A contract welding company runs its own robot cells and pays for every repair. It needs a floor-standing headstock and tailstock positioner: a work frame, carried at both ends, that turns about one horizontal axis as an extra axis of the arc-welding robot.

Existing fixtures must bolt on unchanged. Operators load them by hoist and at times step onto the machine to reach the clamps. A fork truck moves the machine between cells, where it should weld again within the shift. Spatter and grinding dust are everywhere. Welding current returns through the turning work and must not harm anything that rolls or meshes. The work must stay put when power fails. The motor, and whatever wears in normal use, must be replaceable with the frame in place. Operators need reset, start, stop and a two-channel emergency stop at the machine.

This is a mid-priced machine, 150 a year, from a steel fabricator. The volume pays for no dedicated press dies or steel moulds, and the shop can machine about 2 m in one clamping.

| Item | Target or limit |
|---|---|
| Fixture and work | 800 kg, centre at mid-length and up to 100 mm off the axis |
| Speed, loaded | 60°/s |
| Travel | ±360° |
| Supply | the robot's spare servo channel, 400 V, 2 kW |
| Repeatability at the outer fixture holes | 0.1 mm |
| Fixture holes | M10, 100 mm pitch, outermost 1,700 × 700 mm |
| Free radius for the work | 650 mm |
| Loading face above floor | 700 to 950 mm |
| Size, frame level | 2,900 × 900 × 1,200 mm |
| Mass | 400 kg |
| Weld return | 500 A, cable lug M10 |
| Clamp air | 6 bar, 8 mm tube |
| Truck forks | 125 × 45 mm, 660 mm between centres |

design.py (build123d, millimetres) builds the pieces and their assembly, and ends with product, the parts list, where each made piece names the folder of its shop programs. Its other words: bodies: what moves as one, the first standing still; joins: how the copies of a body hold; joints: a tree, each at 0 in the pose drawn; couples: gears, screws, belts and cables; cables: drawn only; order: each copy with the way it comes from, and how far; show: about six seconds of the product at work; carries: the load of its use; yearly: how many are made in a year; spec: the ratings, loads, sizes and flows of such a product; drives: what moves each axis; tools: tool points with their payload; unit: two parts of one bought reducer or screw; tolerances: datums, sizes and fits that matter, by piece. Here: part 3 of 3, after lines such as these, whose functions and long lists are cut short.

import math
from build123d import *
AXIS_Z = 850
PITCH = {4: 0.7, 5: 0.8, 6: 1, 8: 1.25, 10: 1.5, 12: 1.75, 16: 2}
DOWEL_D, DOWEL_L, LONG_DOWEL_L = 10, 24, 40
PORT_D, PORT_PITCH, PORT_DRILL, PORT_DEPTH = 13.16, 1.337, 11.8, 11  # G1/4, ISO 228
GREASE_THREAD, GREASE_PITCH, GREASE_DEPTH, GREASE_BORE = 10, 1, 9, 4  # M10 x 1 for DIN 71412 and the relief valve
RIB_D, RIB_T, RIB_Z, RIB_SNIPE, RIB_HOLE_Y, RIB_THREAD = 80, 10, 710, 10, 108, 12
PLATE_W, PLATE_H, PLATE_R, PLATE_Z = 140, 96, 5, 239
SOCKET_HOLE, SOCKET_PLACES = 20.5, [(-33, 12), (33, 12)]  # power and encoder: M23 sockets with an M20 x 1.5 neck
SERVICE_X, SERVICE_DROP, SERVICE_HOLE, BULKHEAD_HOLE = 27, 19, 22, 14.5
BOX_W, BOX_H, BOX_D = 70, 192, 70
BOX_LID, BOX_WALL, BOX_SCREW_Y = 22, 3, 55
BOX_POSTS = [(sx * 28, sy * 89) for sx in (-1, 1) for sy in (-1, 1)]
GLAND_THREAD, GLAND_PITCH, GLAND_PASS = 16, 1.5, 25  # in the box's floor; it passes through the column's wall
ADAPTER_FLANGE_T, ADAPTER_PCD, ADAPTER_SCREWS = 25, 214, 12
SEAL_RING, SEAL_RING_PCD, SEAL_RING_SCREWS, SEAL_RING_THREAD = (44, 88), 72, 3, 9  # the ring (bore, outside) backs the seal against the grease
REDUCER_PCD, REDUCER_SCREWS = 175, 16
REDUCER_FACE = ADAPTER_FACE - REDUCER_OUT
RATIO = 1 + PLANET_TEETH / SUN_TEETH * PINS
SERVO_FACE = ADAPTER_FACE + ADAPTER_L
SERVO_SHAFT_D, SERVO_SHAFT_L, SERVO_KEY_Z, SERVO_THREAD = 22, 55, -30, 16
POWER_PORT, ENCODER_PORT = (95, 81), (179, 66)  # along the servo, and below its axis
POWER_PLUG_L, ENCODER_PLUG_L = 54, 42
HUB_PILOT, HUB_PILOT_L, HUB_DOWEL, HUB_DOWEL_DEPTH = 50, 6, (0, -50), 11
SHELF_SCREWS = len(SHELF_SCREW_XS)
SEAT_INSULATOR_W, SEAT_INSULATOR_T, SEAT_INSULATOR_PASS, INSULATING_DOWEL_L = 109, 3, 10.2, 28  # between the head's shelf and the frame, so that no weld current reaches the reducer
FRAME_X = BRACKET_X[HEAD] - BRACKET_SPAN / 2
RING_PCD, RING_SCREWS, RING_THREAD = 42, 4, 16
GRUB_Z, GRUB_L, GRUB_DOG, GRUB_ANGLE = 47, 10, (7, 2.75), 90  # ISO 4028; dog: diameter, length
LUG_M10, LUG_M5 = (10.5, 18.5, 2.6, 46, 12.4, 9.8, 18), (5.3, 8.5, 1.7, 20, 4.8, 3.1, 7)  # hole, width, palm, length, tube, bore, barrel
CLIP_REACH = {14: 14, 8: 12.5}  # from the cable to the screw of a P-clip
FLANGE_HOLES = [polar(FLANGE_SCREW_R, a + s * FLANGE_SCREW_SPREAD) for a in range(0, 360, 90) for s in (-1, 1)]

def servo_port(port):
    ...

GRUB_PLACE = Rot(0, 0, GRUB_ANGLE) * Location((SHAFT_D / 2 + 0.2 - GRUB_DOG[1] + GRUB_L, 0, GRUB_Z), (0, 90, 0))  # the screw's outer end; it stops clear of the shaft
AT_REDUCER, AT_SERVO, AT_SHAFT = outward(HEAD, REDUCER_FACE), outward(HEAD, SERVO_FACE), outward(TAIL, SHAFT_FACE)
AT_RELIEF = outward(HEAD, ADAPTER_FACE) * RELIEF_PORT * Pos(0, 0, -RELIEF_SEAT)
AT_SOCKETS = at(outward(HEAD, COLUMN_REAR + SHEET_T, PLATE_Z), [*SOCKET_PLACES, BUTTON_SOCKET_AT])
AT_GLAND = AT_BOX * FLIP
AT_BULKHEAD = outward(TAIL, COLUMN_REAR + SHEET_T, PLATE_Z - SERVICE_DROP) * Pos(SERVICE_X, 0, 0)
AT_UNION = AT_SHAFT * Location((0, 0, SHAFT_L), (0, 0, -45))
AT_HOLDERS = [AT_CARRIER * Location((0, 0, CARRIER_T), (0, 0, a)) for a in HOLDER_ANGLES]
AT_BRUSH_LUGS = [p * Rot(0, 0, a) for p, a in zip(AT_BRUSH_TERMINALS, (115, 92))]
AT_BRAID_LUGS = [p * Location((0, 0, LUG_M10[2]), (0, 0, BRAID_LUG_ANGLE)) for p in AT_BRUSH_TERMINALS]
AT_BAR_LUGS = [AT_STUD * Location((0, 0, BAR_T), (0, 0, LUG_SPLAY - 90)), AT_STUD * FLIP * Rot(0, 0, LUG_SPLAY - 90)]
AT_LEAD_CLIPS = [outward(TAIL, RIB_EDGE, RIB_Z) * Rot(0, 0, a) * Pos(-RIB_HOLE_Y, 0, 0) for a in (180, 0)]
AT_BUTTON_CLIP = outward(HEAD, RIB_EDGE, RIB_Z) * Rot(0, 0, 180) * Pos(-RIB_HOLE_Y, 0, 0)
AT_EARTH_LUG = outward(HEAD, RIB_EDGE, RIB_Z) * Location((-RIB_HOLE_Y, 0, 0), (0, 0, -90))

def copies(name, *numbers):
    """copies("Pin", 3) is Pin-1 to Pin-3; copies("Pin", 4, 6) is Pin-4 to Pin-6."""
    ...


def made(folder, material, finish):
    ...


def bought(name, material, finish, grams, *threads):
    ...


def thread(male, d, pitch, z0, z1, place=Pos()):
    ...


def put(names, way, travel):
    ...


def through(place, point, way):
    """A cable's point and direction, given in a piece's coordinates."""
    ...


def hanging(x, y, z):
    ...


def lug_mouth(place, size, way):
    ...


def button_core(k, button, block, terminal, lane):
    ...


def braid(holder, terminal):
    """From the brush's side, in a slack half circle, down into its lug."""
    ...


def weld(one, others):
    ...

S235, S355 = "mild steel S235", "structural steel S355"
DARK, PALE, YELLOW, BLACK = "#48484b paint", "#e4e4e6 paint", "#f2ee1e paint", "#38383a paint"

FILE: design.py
REDUCER = "cycloidal RV reducer, compact size 80N with a flange of 190, 129:1, 784 N m at 15 rpm, 880 N m at 10 rpm, 1960 N m peak, with input gear"
SERVO = "AC servo motor 400 V 2000 W, 9.55 N m at 2000 rpm, 130 flange, with 24 V brake, absolute encoder and thermal protector"
BEARING = "piloted round flange bearing, size UCFC212, for a shaft of 60, floating type"
BUTTON_SOCKET = "M12 panel socket, A-coded, 12 contacts, front mount, 30 V 1.5 A"
G10 = "glass-epoxy laminate G-10"
BOX = "push-button enclosure, 4 holes of 22 mm, 70 x 192 x 70, IP65"
BUTTON = "flush push button for a 22 mm hole, momentary, 1 NO + 1 NC, 24 V"
STOP = "emergency stop for a 22 mm hole, 40 mm mushroom, twist to release, 2 NC, 24 V"
GLAND = "nylon cable gland M16 x 1.5 with seal and locknut, cable 5 to 9 mm"
UNION = "rotary air union G1/4, 8 mm tube, 10 bar"
BULKHEAD = "push-in bulkhead union M14 x 1, 8 mm tube, 10 bar"
PLUS_X, MINUS_X, PLUS_Y, MINUS_Y, ABOVE, BELOW = (1, 0, 0), (-1, 0, 0), (0, 1, 0), (0, -1, 0), (0, 0, 1), (0, 0, -1)
REDUCER_FIXED = ["Reducer case-1", *copies("Reducer main bearing", 2), "Reducer output seal-1"]
REDUCER_TURNING = ["Reducer carrier-1", *copies("Reducer crank and planet", 3), *copies("Reducer cycloid disc", 2)]
SERVO_PARTS = [f"Servo {part}-1" for part in ("housing", "stator", "rotor", "front bearing", "rear bearing", "brake", "encoder", "encoder board")]
BEARING_PARTS = [f"Tail bearing {part}-1" for part in ("housing", "outer ring", "inner ring")]
ENDS = ((1, "Head", PLUS_X, MINUS_X), (2, "Tail", MINUS_X, PLUS_X))  # number, name, the ways outward and inward

# The button cable's ten cores in their order round the gland: button, contact block, terminal, and lane along the box's floor.
BUTTON_CORES = [(0, 1, -1, 4), (0, 1, 1, 1.5), (1, -1, 1, -4), (1, -1, -1, None), (3, -1, 1, -4), (3, -1, -1, -1.5), (3, 1, -1, 1.5), (3, 1, 1, 4), (2, 1, -1, 6.5), (2, 1, 1, None)]

product = {
    "name": "Headstock and tailstock welding positioner",
    "yearly": 150,
    "pieces": {
        "Base rail": made("base_rail", S235, DARK),
        "Cross member": made("cross_member", S235, DARK),
        "Fork tube": made("fork_tube", S235, DARK),
        "Rail cap": made("tube_cap", S235, DARK),
        "Anchor foot": made("anchor_foot", S235, DARK),
        "Gusset": made("gusset", S235, DARK),
        "Strut lug": made("strut_lug", S235, DARK),
        "Column pad": made("column_pad", S235, DARK),
        "Column shim": made("column_shim", "stainless steel 304", "stainless steel"),
        "Deck": made("deck", S235, "#808082 paint"),
        "Foot plate": made("foot_plate", S235, PALE),
        "Column front": made("column_front", S235, PALE),
        "Head column back": made("head_column_back", S235, PALE),
        "Tail column back": made("tail_column_back", S235, PALE),
        "Head cap": made("head_cap", S235, PALE),
        "Tail cap": made("tail_cap", S235, PALE),
        "Column rib": made("column_rib", S235, PALE),
        "Head boss": made("head_boss", S355, PALE),
        "Tail boss": made("tail_boss", S355, PALE),
        "Motor adapter": made("motor_adapter", "cast iron", "blackened steel"),  # black oxide on grey iron
        "Seal ring": made("seal_ring", "stainless steel 304", "stainless steel"),
        "Output flange": made("output_flange", "steel C45", "zinc steel"),
        "Head hub dowel": made("head_hub_dowel", "alloy steel 42CrMo4", "bright steel"),
        "Head bracket": made("head_bracket", S355, "blackened steel"),
        "Tail bracket": made("tail_bracket", S355, "blackened steel"),
        "Shelf": made("shelf", S355, "blackened steel"),
        "Seat insulator": made("seat_insulator", "phenolic laminate", "#2c2a28 plastic"),
        "Frame long tube": made("frame_long_tube", S235, YELLOW),
        "Frame end tube": made("frame_end_tube", S235, YELLOW),
        "Frame cap": made("tube_cap", S235, YELLOW),
        "Long strip": made("long_strip", S235, YELLOW),
        "End strip": made("end_strip", S235, YELLOW),
        "Seat pad": made("seat_pad", S235, YELLOW),
        "Strut pad": made("strut_pad", S235, YELLOW),
        "Tail shaft": made("tail_shaft", "alloy steel 42CrMo4", "blackened steel"),
        "Contact ring": made("contact_ring", "brass C360", "brass"),
        "Bearing insulator": made("bearing_insulator", "phenolic laminate", "#2c2a28 plastic"),
        "Brush carrier": made("brush_carrier", "phenolic laminate", "#8a3a1c plastic"),
        "Brush holder": made("brush_holder", "brass C360", "brass"),
        "Brush lid": made("brush_lid", "stainless steel 304", "stainless steel"),
        "Brush spring": made("brush_spring", "stainless steel 304", "stainless steel"),
        "Terminal bar": made("terminal_bar", "copper", "copper"),
        "Terminal insulator": made("terminal_insulator", "phenolic laminate", "#c01408 plastic"),
        "Service plate": made("service_plate", "steel DC01", YELLOW),
        "Socket plate": made("socket_plate", "steel DC01", YELLOW),
        "Tail cover": made("tail_cover", "steel DC01", YELLOW),
        "Motor hood": made("motor_hood", "steel DC01", YELLOW),
        "Reducer case": bought(REDUCER, "steel", PALE, 2700),
        "Reducer carrier": bought(REDUCER, "steel", "bright steel", 2900, *[thread(False, 10, PITCH[10], 0, 19, Pos(x, y)) for x, y in FLANGE_HOLES]),
        "Reducer main bearing": bought(REDUCER, "bearing steel 100Cr6", "bright steel", 280),
        "Reducer output seal": bought(REDUCER, "rubber NBR", "black rubber", 30),
        "Reducer crank and planet": bought(REDUCER, "steel", "bright steel", 350),
        "Reducer cycloid disc": bought(REDUCER, "bearing steel 100Cr6", "bright steel", 700),
        "Reducer input gear": bought(REDUCER, "steel", "bright steel", 260),
        "Servo housing": bought(SERVO, "aluminium", BLACK, 1900, thread(True, 30, 1.5, 0, 14, servo_port(POWER_PORT))),
        "Servo stator": bought(SERVO, "steel", "copper", 3600),
        "Servo rotor": bought(SERVO, "steel", "bright steel", 2400, thread(False, 6, PITCH[6], -SERVO_SHAFT_L, 16 - SERVO_SHAFT_L)),
        "Servo front bearing": bought(SERVO, "bearing steel 100Cr6", "bright steel", 130),
        "Servo rear bearing": bought(SERVO, "bearing steel 100Cr6", "bright steel", 105),
        "Servo brake": bought(SERVO, "steel", BLACK, 1700),
        "Servo encoder": bought(SERVO, "aluminium", BLACK, 220, thread(True, 20, 1, 0, 10, servo_port(ENCODER_PORT))),
        "Servo encoder board": bought(SERVO, "FR4", "green plastic", 25),
        "Motor plug": bought("servo power and brake plug, keyed, 8 pins, 500 V 23 A", "aluminium", "nickel", 90, thread(False, 30, 1.5, 0, 15)),
        "Encoder plug": bought("servo encoder plug, keyed, 10 pins", "aluminium", "nickel", 35, thread(False, 20, 1, 0, 10)),
        "Tail bearing housing": bought(BEARING, "cast iron", BLACK, 3400),
        "Tail bearing outer ring": bought(BEARING, "bearing steel 100Cr6", "bright steel", 825),

        "Tail bearing inner ring": bought(BEARING, "bearing steel 100Cr6", "bright steel", 675, thread(False, 10, PITCH[10], GRUB_DOG[1] - GRUB_L, 0, GRUB_PLACE)),
        "Grub screw": bought("dog-point set screw ISO 4028, M10 by 10", "steel", "blackened steel", 4, thread(True, 10, PITCH[10], GRUB_DOG[1] - GRUB_L, 0)),
        "Earth brush": bought("copper-graphite earthing brush 32 x 40 x 40, 85% copper, face R40, 250 A, with a braid of 50 mm2", "copper graphite", "#8c5a40 paint", 270),
        "Braid lug": bought("angled tube terminal 50 mm2, M10", "copper, tinned", "tin", 20),
        "Seat sleeve": bought("insulating bolt sleeve for M12, 12.2 x 14.2 x 25", G10, "#b8c890 plastic", 2),
        "Seat insulating washer": bought("insulating washer for M12, 14.5 x 31 x 3", G10, "#2c2a28 plastic", 3),
        "Seat washer": bought("thick washer DIN 7349 M12, 13 x 30 x 6", "zinc steel", "zinc steel", 27),
        "Insulating dowel": bought(f"ground insulating pin {DOWEL_D} x {INSULATING_DOWEL_L}", G10, "#b8c890 plastic", 4),
        "Bearing sleeve": bought("insulating bolt sleeve for M16, 16.2 x 18.6 x 33", G10, "#b8c890 plastic", 4),
        "Bearing insulating washer": bought("insulating washer for M16, 19 x 31 x 3", G10, "#2c2a28 plastic", 3),
        "Shelf dowel": bought(f"hardened dowel pin {DOWEL_D} m6 x {LONG_DOWEL_L}, steel, ISO 8734", "bearing steel 100Cr6", "bright steel", 24),
        "Lug spring washer": bought("spring lock washer M10, DIN 127 B, 10.2 x 18.1 x 2.2", "zinc steel", "zinc steel", 3),
        "Input seal": bought("rotary shaft seal 35 x 52 x 7, type A, nbr", "rubber", "black rubber", 18),
        "Input gear sealing ring": bought("copper sealing ring for M6, DIN 7603, 6.2 x 10 x 1", "copper", "copper", 0.4),
        "Reducer O-ring": {"bought": "ORING 155x3"},
        "Flange O-ring": {"bought": "ORING 56x2.5"},
        "Grease O-ring": {"bought": "ORING 6x2"},
        "Grease nipple": bought("straight cone grease nipple DIN 71412, M10 x 1, long", "zinc steel", "zinc steel", 11, thread(True, GREASE_THREAD, GREASE_PITCH, -5.5, 0)),
        "Relief valve": bought("grease relief valve, M10 x 1 taper, opens at 0.3 bar", "zinc steel", "zinc steel", 8, thread(True, GREASE_THREAD, GREASE_PITCH, -6, 0)),
        "Servo key": bought("round-ended key DIN 6885, 6 x 6 x 32", "steel C45", "bright steel", 9),
        "Lifting eye": bought("eye bolt DIN580 M10, 230 kg, steel C15E, zinc-plated", "forged steel C15E", "zinc steel", 93, thread(True, 10, PITCH[10], -17, 0)),
        "Column lock washer": bought("spring lock washer M16, DIN 7980, square section, 16.2 x 24.4 x 3.5", "zinc steel", "zinc steel", 6),
        **{name: {"bought": size, "finish": "zinc steel"} for name, size in {
            "Column screw": "ISO4762 M16x35", "Bearing screw": "ISO4762 M16x60", "Hub screw": "ISO4762 M12x35", "Frame screw": "ISO4762 M12x40", "Seat screw": "ISO4762 M12x50",
            "Adapter screw": "ISO4762 M10x40", "Flange screw": "ISO4762 M10x25", "Shelf screw": "ISO4762 M10x45", "Reducer screw": "ISO4762 M8x40",
            "Servo screw": "ISO4762 M8x25", "Ring screw": "ISO4762 M8x60", "Carrier screw": "ISO4762 M8x35", "Holder screw": "ISO4762 M6x25",
            "Input gear screw": "ISO4762 M6x30", "Lid screw": "ISO4762 M4x25",
            "Seal ring screw": "ISO7380 M5x10", "Rib screw": "ISO7380 M5x10", "Box screw": "ISO7380 M5x10", "Brush lid screw": "ISO7380 M5x10", "Insulator screw": "ISO7380 M5x30", "Insulator nut": "ISO4032 M5",
            "Brush bolt": "ISO4017 M10x25", "Terminal bolt": "ISO4017 M10x25", "Terminal nut": "ISO4032 M10",
            "Bearing washer": "ISO7089 M16", "Frame washer": "ISO7089 M12", "Lug washer": "ISO7089 M10", "Ring washer": "ISO7089 M8", "Carrier washer": "ISO7089 M8",
            "Holder washer": "ISO7089 M6"}.items()},
        "Cover screw": {"bought": "ISO7380 M5x10", "finish": "blackened steel"},
        **{name: {"bought": f"ISO2338 {DOWEL_D}x{DOWEL_L}"} for name in ("Column dowel", "Frame dowel", "Tail hub dowel")},
        "Lead lug": bought("bare ring terminal 50 mm2, M10", "copper, tinned", "tin", 17),
        "Earth lug": bought("bare ring terminal 4 mm2, M5", "copper, tinned", "tin", 2),
        "Lead clip": bought("rubber-lined cable clip for 14 mm, M5", "zinc steel", "zinc steel", 8),
        "Button cable clip": bought("rubber-lined cable clip for 8 mm, M5", "zinc steel", "zinc steel", 6),
        "Cable gland": bought(GLAND, "pa6", "light grey plastic", 7, thread(True, GLAND_THREAD, GLAND_PITCH, -7, 0)),
        "Gland nut": bought(GLAND, "pa6", "light grey plastic", 1, thread(False, GLAND_THREAD, GLAND_PITCH, 0, 4)),
        "Box sealing washer": {"bought": "NYLON M5"},
        "Air bulkhead": bought(BULKHEAD, "brass", "nickel", 28, thread(True, 14, 1, -20, 0)),
        "Air bulkhead nut": bought(BULKHEAD, "brass", "nickel", 3, thread(False, 14, 1, 0, 4)),
        "Rotary union stem": bought(UNION, "brass", "nickel", 25, thread(True, PORT_D, PORT_PITCH, -7, 0)),
        "Rotary union body": bought(UNION, "PBT", "black plastic", 20),
        "Air outlet": bought("self-sealing push-in pneumatic fitting G1/4, 8 mm tube, straight, 10 bar", "brass", "nickel", 23, thread(True, PORT_D, PORT_PITCH, -7, 0)),
        "Power socket": bought("M23 power panel socket, 8 pins, 630 V 30 A", "brass", "nickel", 70, thread(True, 20, 1.5, -16, 0)),
        "Signal socket": bought("M23 signal panel socket, 12 pins, 160 V 7 A", "brass", "nickel", 60, thread(True, 20, 1.5, -16, 0)),
        "Socket nut": bought("locknut M20 x 1.5, brass", "brass", "nickel", 6, thread(False, 20, 1.5, 0, 4)),
        "Button socket": bought(BUTTON_SOCKET, "brass", "nickel", 22, thread(True, 16, 1.5, -15, 0)),
        "Button socket nut": bought(BUTTON_SOCKET, "brass", "nickel", 3, thread(False, 16, 1.5, 0, 3)),
        "Button box": bought(BOX, "ABS", "#ead9cf plastic", 130, *[thread(False, 4, PITCH[4], BOX_D - BOX_LID - 12, BOX_D - BOX_LID, Pos(x, y)) for x, y in BOX_POSTS]),
        "Button box lid": bought(BOX, "ABS", "#ead9cf plastic", 75),
        "Push button": bought(BUTTON, "pa66", "black plastic", 12, thread(True, 22, 1.5, -14, 0)),
        "Reset button cap": bought(BUTTON, "pc", "yellow plastic", 3),
        "Start button cap": bought(BUTTON, "pc", "green plastic", 3),
        "Stop button cap": bought(BUTTON, "pc", "red plastic", 3),
        "Push button nut": bought(BUTTON, "pa66", "grey plastic", 3, thread(False, 22, 1.5, -BOX_WALL - 5, -BOX_WALL)),
        "Push button contacts": bought(BUTTON, "pa66", "grey plastic", 30),
        "Emergency stop body": bought(STOP, "pa6", "yellow plastic", 14, thread(True, 22, 1.5, -14, 0)),
        "Emergency stop head": bought(STOP, "pa6", "red plastic", 14),
        "Emergency stop nut": bought(STOP, "pa6", "grey plastic", 4, thread(False, 22, 1.5, -BOX_WALL - 5, -BOX_WALL)),
        "Emergency stop contacts": bought(STOP, "pa6", "grey plastic", 28),
    },
    # The reducer's cranks spin and its discs swing, the main bearings' inner races turn, the buttons travel and the brushes
    # creep in as they wear; each is listed with the body that carries it
    "bodies": {
        "base": ["Base rail-1"],
        "frame": [*copies("Frame long tube", 2), *copies("Frame end tube", 2), *copies("Frame cap", 4), *copies("Long strip", 2), *copies("End strip", 2), *copies("Seat pad", 2), *copies("Strut pad", 2),
                  *copies("Shelf", 2), *copies("Shelf screw", 2 * SHELF_SCREWS), *copies("Shelf dowel", 4), "Head bracket-1", "Tail bracket-1", *copies("Hub screw", 12),
                  "Seat insulator-1", *copies("Insulating dowel", 2), *copies("Seat sleeve", 4), *copies("Seat insulating washer", 4), *copies("Seat washer", 4), *copies("Seat screw", 4),
                  *copies("Frame dowel", 2), *copies("Frame washer", 4), *copies("Frame screw", 4),
                  "Grease nipple-1", "Output flange-1", "Flange O-ring-1", *copies("Grease O-ring", 2), *copies("Flange screw", 8), "Head hub dowel-1", *REDUCER_TURNING,
                  "Tail shaft-1", "Tail hub dowel-1", "Tail bearing inner ring-1", "Grub screw-1", "Contact ring-1", *copies("Ring washer", RING_SCREWS), *copies("Ring screw", RING_SCREWS),
                  "Rotary union stem-1", "Air outlet-1"],
        "rotor": ["Servo rotor-1", "Servo key-1", "Reducer input gear-1", "Input gear sealing ring-1", "Input gear screw-1"],
    },
    # All welds are MAG: fillets of 4 mm, butt seams down the columns, and stitches along the deck and the strips; beads are not drawn
    # The cap screws of drive, hubs and shelves are class 10.9, the others 8.8, all torqued. All that turn with the frame have thread locker, which is listed for the motor's and the bearing's screw only
    # The screws through insulating washers are torqued to 45 kN, and the lugs' bolts to 20 N m
    "joins": [
        *[join for k in (1, 2) for join in weld(f"Base rail-{k}", [*copies("Cross member", 5), *copies("Fork tube", 2), *copies("Rail cap", 2 * k - 1, 2 * k), *copies("Anchor foot", 3 * k - 2, 3 * k),
                                                                  *copies("Gusset", 6 * k - 5, 6 * k), *copies("Column pad", 2 * k - 1, 2 * k), f"Strut lug-{k}", "Deck-1"])],
        *[join for k in range(1, 7) for join in weld(f"Anchor foot-{k}", copies("Gusset", 2 * k - 1, 2 * k))],
        *[join for k, end, _, _ in ENDS for join in weld(f"Column front-{k}", [f"Foot plate-{k}", f"Column rib-{k}", f"{end} boss-1", f"{end} column back-1", f"{end} cap-1"])],
        *[join for k, end, _, _ in ENDS for join in weld(f"{end} column back-1", [f"Foot plate-{k}", f"{end} cap-1"])],
        *[join for k in (1, 2) for join in weld(f"Frame long tube-{k}", [*copies("Frame end tube", 2), *copies("Frame cap", 2 * k - 1, 2 * k), f"Long strip-{k}"])],
        *[join for k in (1, 2) for join in weld(f"Frame end tube-{k}", [f"End strip-{k}", f"Seat pad-{k}"])],
        *[[f"Frame cap-{2 * k - 1}", f"Strut pad-{k}", "weld"] for k in (1, 2)],
        *[join for k in (1, 2) for join in weld(f"End strip-{k}", copies("Long strip", 2))],  # veed out, welded through and milled flush with the top; the vee is not drawn
        *[[f"Column dowel-{k}", f"Column pad-{pad}", "press"] for k, pad in ((1, 1), (2, 3), (3, 4), (4, 2))],
        *[[f"Column dowel-{k}", f"Foot plate-{(k + 1) // 2}", "press"] for k in range(1, 5)],
        *[[pin, piece, "press"] for k, end, _, _ in ENDS for pin in copies("Shelf dowel", 2 * k - 1, 2 * k) for piece in (f"{end} bracket-1", f"Shelf-{k}")],
        *[[pin, "Shelf-1", "press"] for pin in copies("Insulating dowel", 2)],
        *[[pin, "Shelf-2", "press"] for pin in copies("Frame dowel", 2)],
        ["Head hub dowel-1", "Output flange-1", "press"],
        ["Tail hub dowel-1", "Tail shaft-1", "press"],
        ["Grub screw-1", "Tail bearing inner ring-1", "glue"],  # thread locker
        ["Input seal-1", "Motor adapter-1", "press"],
        ["Input gear screw-1", "Servo rotor-1", "glue"],  # thread locker
    ],
    "joints": [
        {"name": "roll", "type": "hinge", "on": "base", "moves": "frame", "at": [REDUCER_FACE, 0, AXIS_Z], "axis": [1, 0, 0], "range": [-360, 360]},
        {"name": "motor", "type": "hinge", "on": "base", "moves": "rotor", "at": [SERVO_FACE, 0, AXIS_Z], "axis": [1, 0, 0]},
    ],
    "couples": [{"follows": "motor", "drive": "roll", "ratio": RATIO, "between": ["Reducer input gear-1", "Reducer crank and planet-1"], "unit": True}],
    # 9.55 N m x 129 x 0.8 gives 986 N m, of which the reducer bears 880; the amplifier limits the peak to the reducer's 1960.
    # The frame moves only while the robot cell's fence is shut; the controller keeps the range.
    "drives": [{"joint": "roll", "by": ["Servo stator-1", "Servo rotor-1"], "rated": 880, "peak": 1960, "speed": 60, "brake": True}],
    "tools": [{"on": "Long strip-1", "at": [FRAME_X, 0, AXIS_Z + 100], "payload_kg": 800}],  # the centre of fixture and work, which rest on all four strips
    "carries": [{"on": copies("Long strip", 2), "newtons": 7850}],
    "tolerances": {"together": [["Head bracket", "Shelf"], ["Tail bracket", "Shelf"]]},
    "order": [
        {"group": "base", "steps": [
            {"put": ["Base rail-1"]},
            put(copies("Fork tube", 2), PLUS_Y, 100),
            put(copies("Cross member", 5), ABOVE, 120),
            put("Base rail-2", PLUS_Y, 100),
            put(["Rail cap-1", "Rail cap-3"], PLUS_X, 30),
            put(["Rail cap-2", "Rail cap-4"], MINUS_X, 30),
            put(copies("Anchor foot", 6), BELOW, 30),
            put(copies("Gusset", 12), ABOVE, 110),
            put(copies("Strut lug", 2), ABOVE, 110),
            put(copies("Column pad", 4), ABOVE, 30),
            put("Deck-1", ABOVE, 40)]},
        *[{"group": f"{end} column", "steps": [
            {"put": [f"Foot plate-{k}"]},
            put(f"Column front-{k}", ABOVE, 30),
            put(f"Column rib-{k}", out, 60),
            put(f"{end} boss-1", back, 40),
            put(f"{end} column back-1", out, 60),
            put(f"{end} cap-1", ABOVE, 30)]} for k, end, out, back in ENDS],
        {"group": "frame", "steps": [
            {"put": ["Frame long tube-1"]},
            put(copies("Frame end tube", 2), PLUS_Y, 30),
            put("Frame long tube-2", PLUS_Y, 30),
            put(["Frame cap-1", "Frame cap-3"], PLUS_X, 30),
            put(["Frame cap-2", "Frame cap-4"], MINUS_X, 30),
            put(copies("Long strip", 2), ABOVE, 30),
            put(copies("End strip", 2), ABOVE, 30),
            put(copies("Seat pad", 2), BELOW, 30),
            put(copies("Strut pad", 2), PLUS_X, 30)]},
        {"put": ["@base"]},
        put(copies("Column shim", 4), ABOVE, 30),
        put(["@Head column"], ABOVE, 60),
        put(["@Tail column"], ABOVE, 60),
        put(copies("Column lock washer", 12), ABOVE, 20),
        put(copies("Column screw", 12), ABOVE, 40),
        put(copies("Lifting eye", 4), ABOVE, 30),
        {"group": "reducer", "steps": [
            {"put": [*REDUCER_FIXED, *REDUCER_TURNING]},
            put("Reducer O-ring-1", PLUS_X, 40)]},
        {"group": "gear head", "steps": [
            {"put": ["Motor adapter-1"]},
            put("Input seal-1", PLUS_X, 40),
            put("Seal ring-1", PLUS_X, 40),
            put(copies("Seal ring screw", SEAL_RING_SCREWS), PLUS_X, 40),
            put("Relief valve-1", Plane(AT_RELIEF).z_dir, 20),
            put(["@reducer"], MINUS_X, 50),
            put(copies("Reducer screw", REDUCER_SCREWS), MINUS_X, 50)]},
        put(["@gear head"], MINUS_X, 100),
        put(copies("Adapter screw", ADAPTER_SCREWS), MINUS_X, 130),
        {"group": "servo", "steps": [
            {"put": SERVO_PARTS},
            put("Servo key-1", ABOVE, 70),
            put("Reducer input gear-1", MINUS_X, 60),
            put("Input gear sealing ring-1", MINUS_X, 20),
            put("Input gear screw-1", MINUS_X, 40)]},
        put(["@servo"], PLUS_X, 240),
        put(copies("Servo screw", 4), PLUS_X, 220),
        put(["Motor plug-1", "Encoder plug-1"], BELOW, 20),
        {"group": "output", "steps": [
            {"put": ["Output flange-1"]},
            put(["Flange O-ring-1", "Grease O-ring-1"], PLUS_X, 20),
            put("Grease O-ring-2", MINUS_X, 20),
            put("Head hub dowel-1", MINUS_X, 40)]},  # a slotted anvil keeps its lands square to the radius
        put(["@output"], MINUS_X, 30),
        put(copies("Flange screw", 8), MINUS_X, 80),
        {"group": "brush gear", "steps": [
            {"put": ["Brush holder-1"]},
            put("Brush spring-1", BELOW, 70),
            put("Brush carrier-1", PLUS_X, 20),
            put(copies("Holder washer", 3, 4), PLUS_X, 30),
            put(copies("Holder screw", 3, 4), PLUS_X, 50),
            {"group": "lower holder", "steps": [
                {"put": ["Brush holder-2"]},
                put("Brush spring-2", ABOVE, 70)]},
            put(["@lower holder"], MINUS_X, 20),
            put(copies("Holder washer", 2), PLUS_X, 30),
            put(copies("Holder screw", 2), PLUS_X, 50)]},
        {"put": ["@brush gear"], "path": [[-80, 0, 0], [0, 0, -35], [-130, 0, 0]]},
        put(copies("Carrier washer", 4), MINUS_X, 180),
        put(copies("Carrier screw", 4), MINUS_X, 210),
        put("Bearing insulator-1", PLUS_X, 30),
        {"group": "tail spindle", "steps": [
            {"put": ["Tail shaft-1"]},
            put("Tail hub dowel-1", PLUS_X, 30),
            put("Air outlet-1", PLUS_X, 20),
            put(BEARING_PARTS, MINUS_X, 200),
            put("Grub screw-1", ABOVE, 80)]},
        put(["@tail spindle"], PLUS_X, 150),
        put(copies("Bearing sleeve", 4), PLUS_X, 110),
        put(copies("Bearing insulating washer", 4), PLUS_X, 90),
        put(copies("Bearing washer", 4), PLUS_X, 90),
        put(copies("Bearing screw", 4), PLUS_X, 130),
        put(copies("Column dowel", 4), ABOVE, 30),  # once the columns are shimmed, shifted and tightened, with the hubs in line and at the frame's span, and the tail shaft in the middle of its float
        put("Contact ring-1", MINUS_X, 170),
        put(copies("Ring washer", RING_SCREWS), MINUS_X, 120),
        put(copies("Ring screw", RING_SCREWS), MINUS_X, 180),
        put(["Rotary union stem-1", "Rotary union body-1"], MINUS_X, 120),
        put(copies("Earth brush", 2), MINUS_X, 170),  # the springs are parked until the lids are on
        put(copies("Brush lid", 2), MINUS_X, 130),
        put(copies("Brush lid screw", 4), MINUS_X, 130),
        *[put(copies(name, 2), MINUS_X, 140) for name in ("Lead lug", "Braid lug", "Lug washer", "Lug spring washer", "Brush bolt")],
        *[step for k, end, out, back in ENDS for step in (
            {"group": f"{end} bracket", "steps": [
                {"put": [f"{end} bracket-1"]},
                put(f"Shelf-{k}", back, 20),
                put(copies("Shelf screw", SHELF_SCREWS * (k - 1) + 1, SHELF_SCREWS * k), out, 50),
                put(copies("Shelf dowel", 2 * k - 1, 2 * k), out, 60),  # into the holes that were reamed through this pair; the screws are torqued once they are home
                put(copies("Insulating dowel" if end == "Head" else "Frame dowel", 2), ABOVE, 30)]},
            put([f"@{end} bracket"], back, 50),
            put(copies("Hub screw", 6 * k - 5, 6 * k), back, 60))],
        put("Grease nipple-1", MINUS_X, 20),
        put("Seat insulator-1", ABOVE, 30),
        put(["@frame"], ABOVE, 330),
        *[put(copies(name, 4), BELOW, 60) for name in ("Seat sleeve", "Seat insulating washer", "Seat washer", "Seat screw", "Frame washer", "Frame screw")],
        put(copies("Lead clip", 2), MINUS_X, 30),
        put(copies("Rib screw", 3, 4), MINUS_X, 140),
        {"group": "service plate", "steps": [
            {"put": ["Service plate-1"]},
            put("Terminal insulator-1", MINUS_X, 20),
            put("Terminal bar-1", PLUS_X, 50),
            put("Terminal insulator-2", PLUS_X, 60),
            put(copies("Insulator screw", 2), MINUS_X, 40),
            put(copies("Insulator nut", 2), PLUS_X, 50),
            put("Lead lug-4", ABOVE, 20),
            put("Lug washer-4", ABOVE, 20),
            put("Terminal bolt-1", ABOVE, 40),
            put("Lead lug-3", BELOW, 30),
            put("Lug washer-3", BELOW, 30),
            put("Terminal nut-1", BELOW, 30),
            put("Air bulkhead-1", MINUS_X, 30),
            put("Air bulkhead nut-1", PLUS_X, 30)]},
        put(["@service plate"], MINUS_X, 90),
        put("Tail cover-1", MINUS_X, 30),
        put(copies("Cover screw", 9, 16), MINUS_X, 20),
        put(["Earth lug-1", "Button cable clip-1"], PLUS_X, 30),
        put(copies("Rib screw", 2), PLUS_X, 140),
        {"group": "button box", "steps": [
            {"put": ["Button box-1"]},
            put("Cable gland-1", MINUS_Y, 20),
            put("Gland nut-1", PLUS_Y, 60)]},
        put(["@button box"], PLUS_Y, 40),
        put(copies("Box sealing washer", 2), PLUS_Y, 70),
        put(copies("Box screw", 2), PLUS_Y, 70),
        {"group": "button lid", "steps": [
            {"put": ["Button box lid-1"]},
            put([*copies("Push button", 3), "Reset button cap-1", "Start button cap-1", "Stop button cap-1"], PLUS_Y, 30),
            put(["Emergency stop body-1", "Emergency stop head-1"], PLUS_Y, 30),
            put([*copies("Push button nut", 3), "Emergency stop nut-1"], MINUS_Y, 30),
            put([*copies("Push button contacts", 3), "Emergency stop contacts-1"], MINUS_Y, 30)]},
        put(["@button lid"], PLUS_Y, 50),
        put(copies("Lid screw", 4), PLUS_Y, 40),
        {"group": "socket plate", "steps": [
            {"put": ["Socket plate-1"]},
            put(["Power socket-1", "Signal socket-1", "Button socket-1"], PLUS_X, 30),
            put([*copies("Socket nut", 2), "Button socket nut-1"], MINUS_X, 30)]},
        put(["@socket plate"], PLUS_X, 40),
        put("Motor hood-1", PLUS_X, 80),
        put(copies("Cover screw", 8), PLUS_X, 80),
    ],
    # Rails, all from the robot's cabinet, which is left out:
    #   400 V three-phase from the servo amplifier, 6 A rated and 18 A peak, behind its 10 A breaker: power socket, 4 x 2.5 mm2, motor plug, stator.
    #   24 V 0.8 A from the amplifier's brake output, fused at 2 A: power socket, 2 x 0.75 mm2 in the same cable, brake. It closes without power.
    #   The winding's thermal protector: power socket, 2 x 0.75 mm2 in the same cable, to the amplifier's overload trip.
    #   5 V 0.15 A, battery and serial data from the amplifier: M23 signal socket, shielded pairs, encoder plug, encoder board.
    #   24 V 10 mA inputs: M12 button socket, 10 x 0.25 mm2, reset, start and stop buttons to the controller, and both NC channels of
    #     the emergency stop to the safety relay, which cuts the amplifier's torque and the brake's supply.
    #   Protective earth: power socket, 4 mm2, lug on a bare spot of the headstock's rib, and the motor's own core. Plates and covers are bare at their seats.
    #   Weld return, 500 A: frame, the tail's seat pad, shelf and bracket on their bare bolted faces, tail shaft, contact ring, two brushes with their braids, 2 x 50 mm2,
    #     terminal bar. Laminate at the head's seat, the tail bearing, the brush carrier and the terminal parts this circuit from columns, reducer and protective earth.
    # Air for fixture clamps, 6 bar: bulkhead, 8 mm tube, rotary union, hollow tail shaft, outlet. The tube is the last of the cables
    "cables": [
        {"d": 13, "finish": "orange rubber", "through": [through(AT_SERVO * servo_port(POWER_PORT), (0, 0, POWER_PLUG_L), ABOVE), hanging(1169, SOCKET_PLACES[0][0], 450), hanging(1169, SOCKET_PLACES[0][0], PLATE_Z + 80), through(AT_SOCKETS[0], (0, 0, -16), ABOVE)]},
        {"d": 7, "finish": "green rubber", "through": [through(AT_SERVO * servo_port(ENCODER_PORT), (0, 0, ENCODER_PLUG_L), ABOVE), ["base", [1258, 8, 696], [-1, 0.3, -0.7]], hanging(1215, 25, 600), hanging(1186, SOCKET_PLACES[1][0], PLATE_Z + 62), through(AT_SOCKETS[1], (0, 0, -16), ABOVE)]},
        {"d": 8, "finish": "grey rubber", "through": [through(AT_GLAND, (0, 0, 0), ABOVE), through(AT_GLAND, (0, 0, 25), ABOVE), hanging(1142.3, RIB_HOLE_Y + CLIP_REACH[8], 845), through(AT_BUTTON_CLIP, (-CLIP_REACH[8], 0, 6.3), PLUS_Y), hanging(1160, 0, PLATE_Z + 50), through(AT_SOCKETS[2], (0, 0, -19), ABOVE)]},
        *[button_core(k, *core) for k, core in enumerate(BUTTON_CORES)],
        {"d": 4, "finish": "#9ac820 rubber", "through": [lug_mouth(AT_EARTH_LUG, LUG_M5, 1), hanging(1195, -60, PLATE_Z + 52), through(AT_SOCKETS[0], (-6, -6, -16), ABOVE)]},
        *[{"d": 14, "finish": "black rubber", "through": [lug_mouth(brush_lug, LUG_M10, 1), through(clip, (-CLIP_REACH[14], 0, 9.3), (0, -s, 0)), hanging(-1124, s * 62, PLATE_Z + 98), lug_mouth(bar_lug, LUG_M10, -1)]}
          for s, brush_lug, clip, bar_lug in zip((-1, 1), AT_BRUSH_LUGS[::-1], AT_LEAD_CLIPS, AT_BAR_LUGS)],
        *[braid(holder, braid_lug) for holder, braid_lug in zip(AT_HOLDERS, AT_BRAID_LUGS)],
        {"d": 8, "finish": "blue plastic", "through": [through(AT_UNION, (0, -28, 29), MINUS_Y), hanging(-1183, 50, 750), hanging(-1085, -10, PLATE_Z + 40), ["base", [-1140, -SERVICE_X, PLATE_Z - SERVICE_DROP], [-1, 0, 0]], through(AT_BULKHEAD, (0, 0, -20), ABOVE)]},
    ],
    "show": [
        {"move": {"roll": 45}, "seconds": 1},
        {"move": {"roll": 180}, "seconds": 2.3},
        {"move": {"roll": 360}, "seconds": 3},
    ],
    "spec": {
        "grams": 400000,
        "volts": 400,
        "watts": 2000,
        "loads": [{"joint": "roll", "newton_metres": 785}],
        "flows": [{"of": "air", "bar": 6, "in": through(AT_UNION, (0, -24, 29), ABOVE)[1], "out": through(AT_SHAFT, (0, 0, -HUB_PILOT_L - 17), ABOVE)[1], "bore": 4}],
    },
}
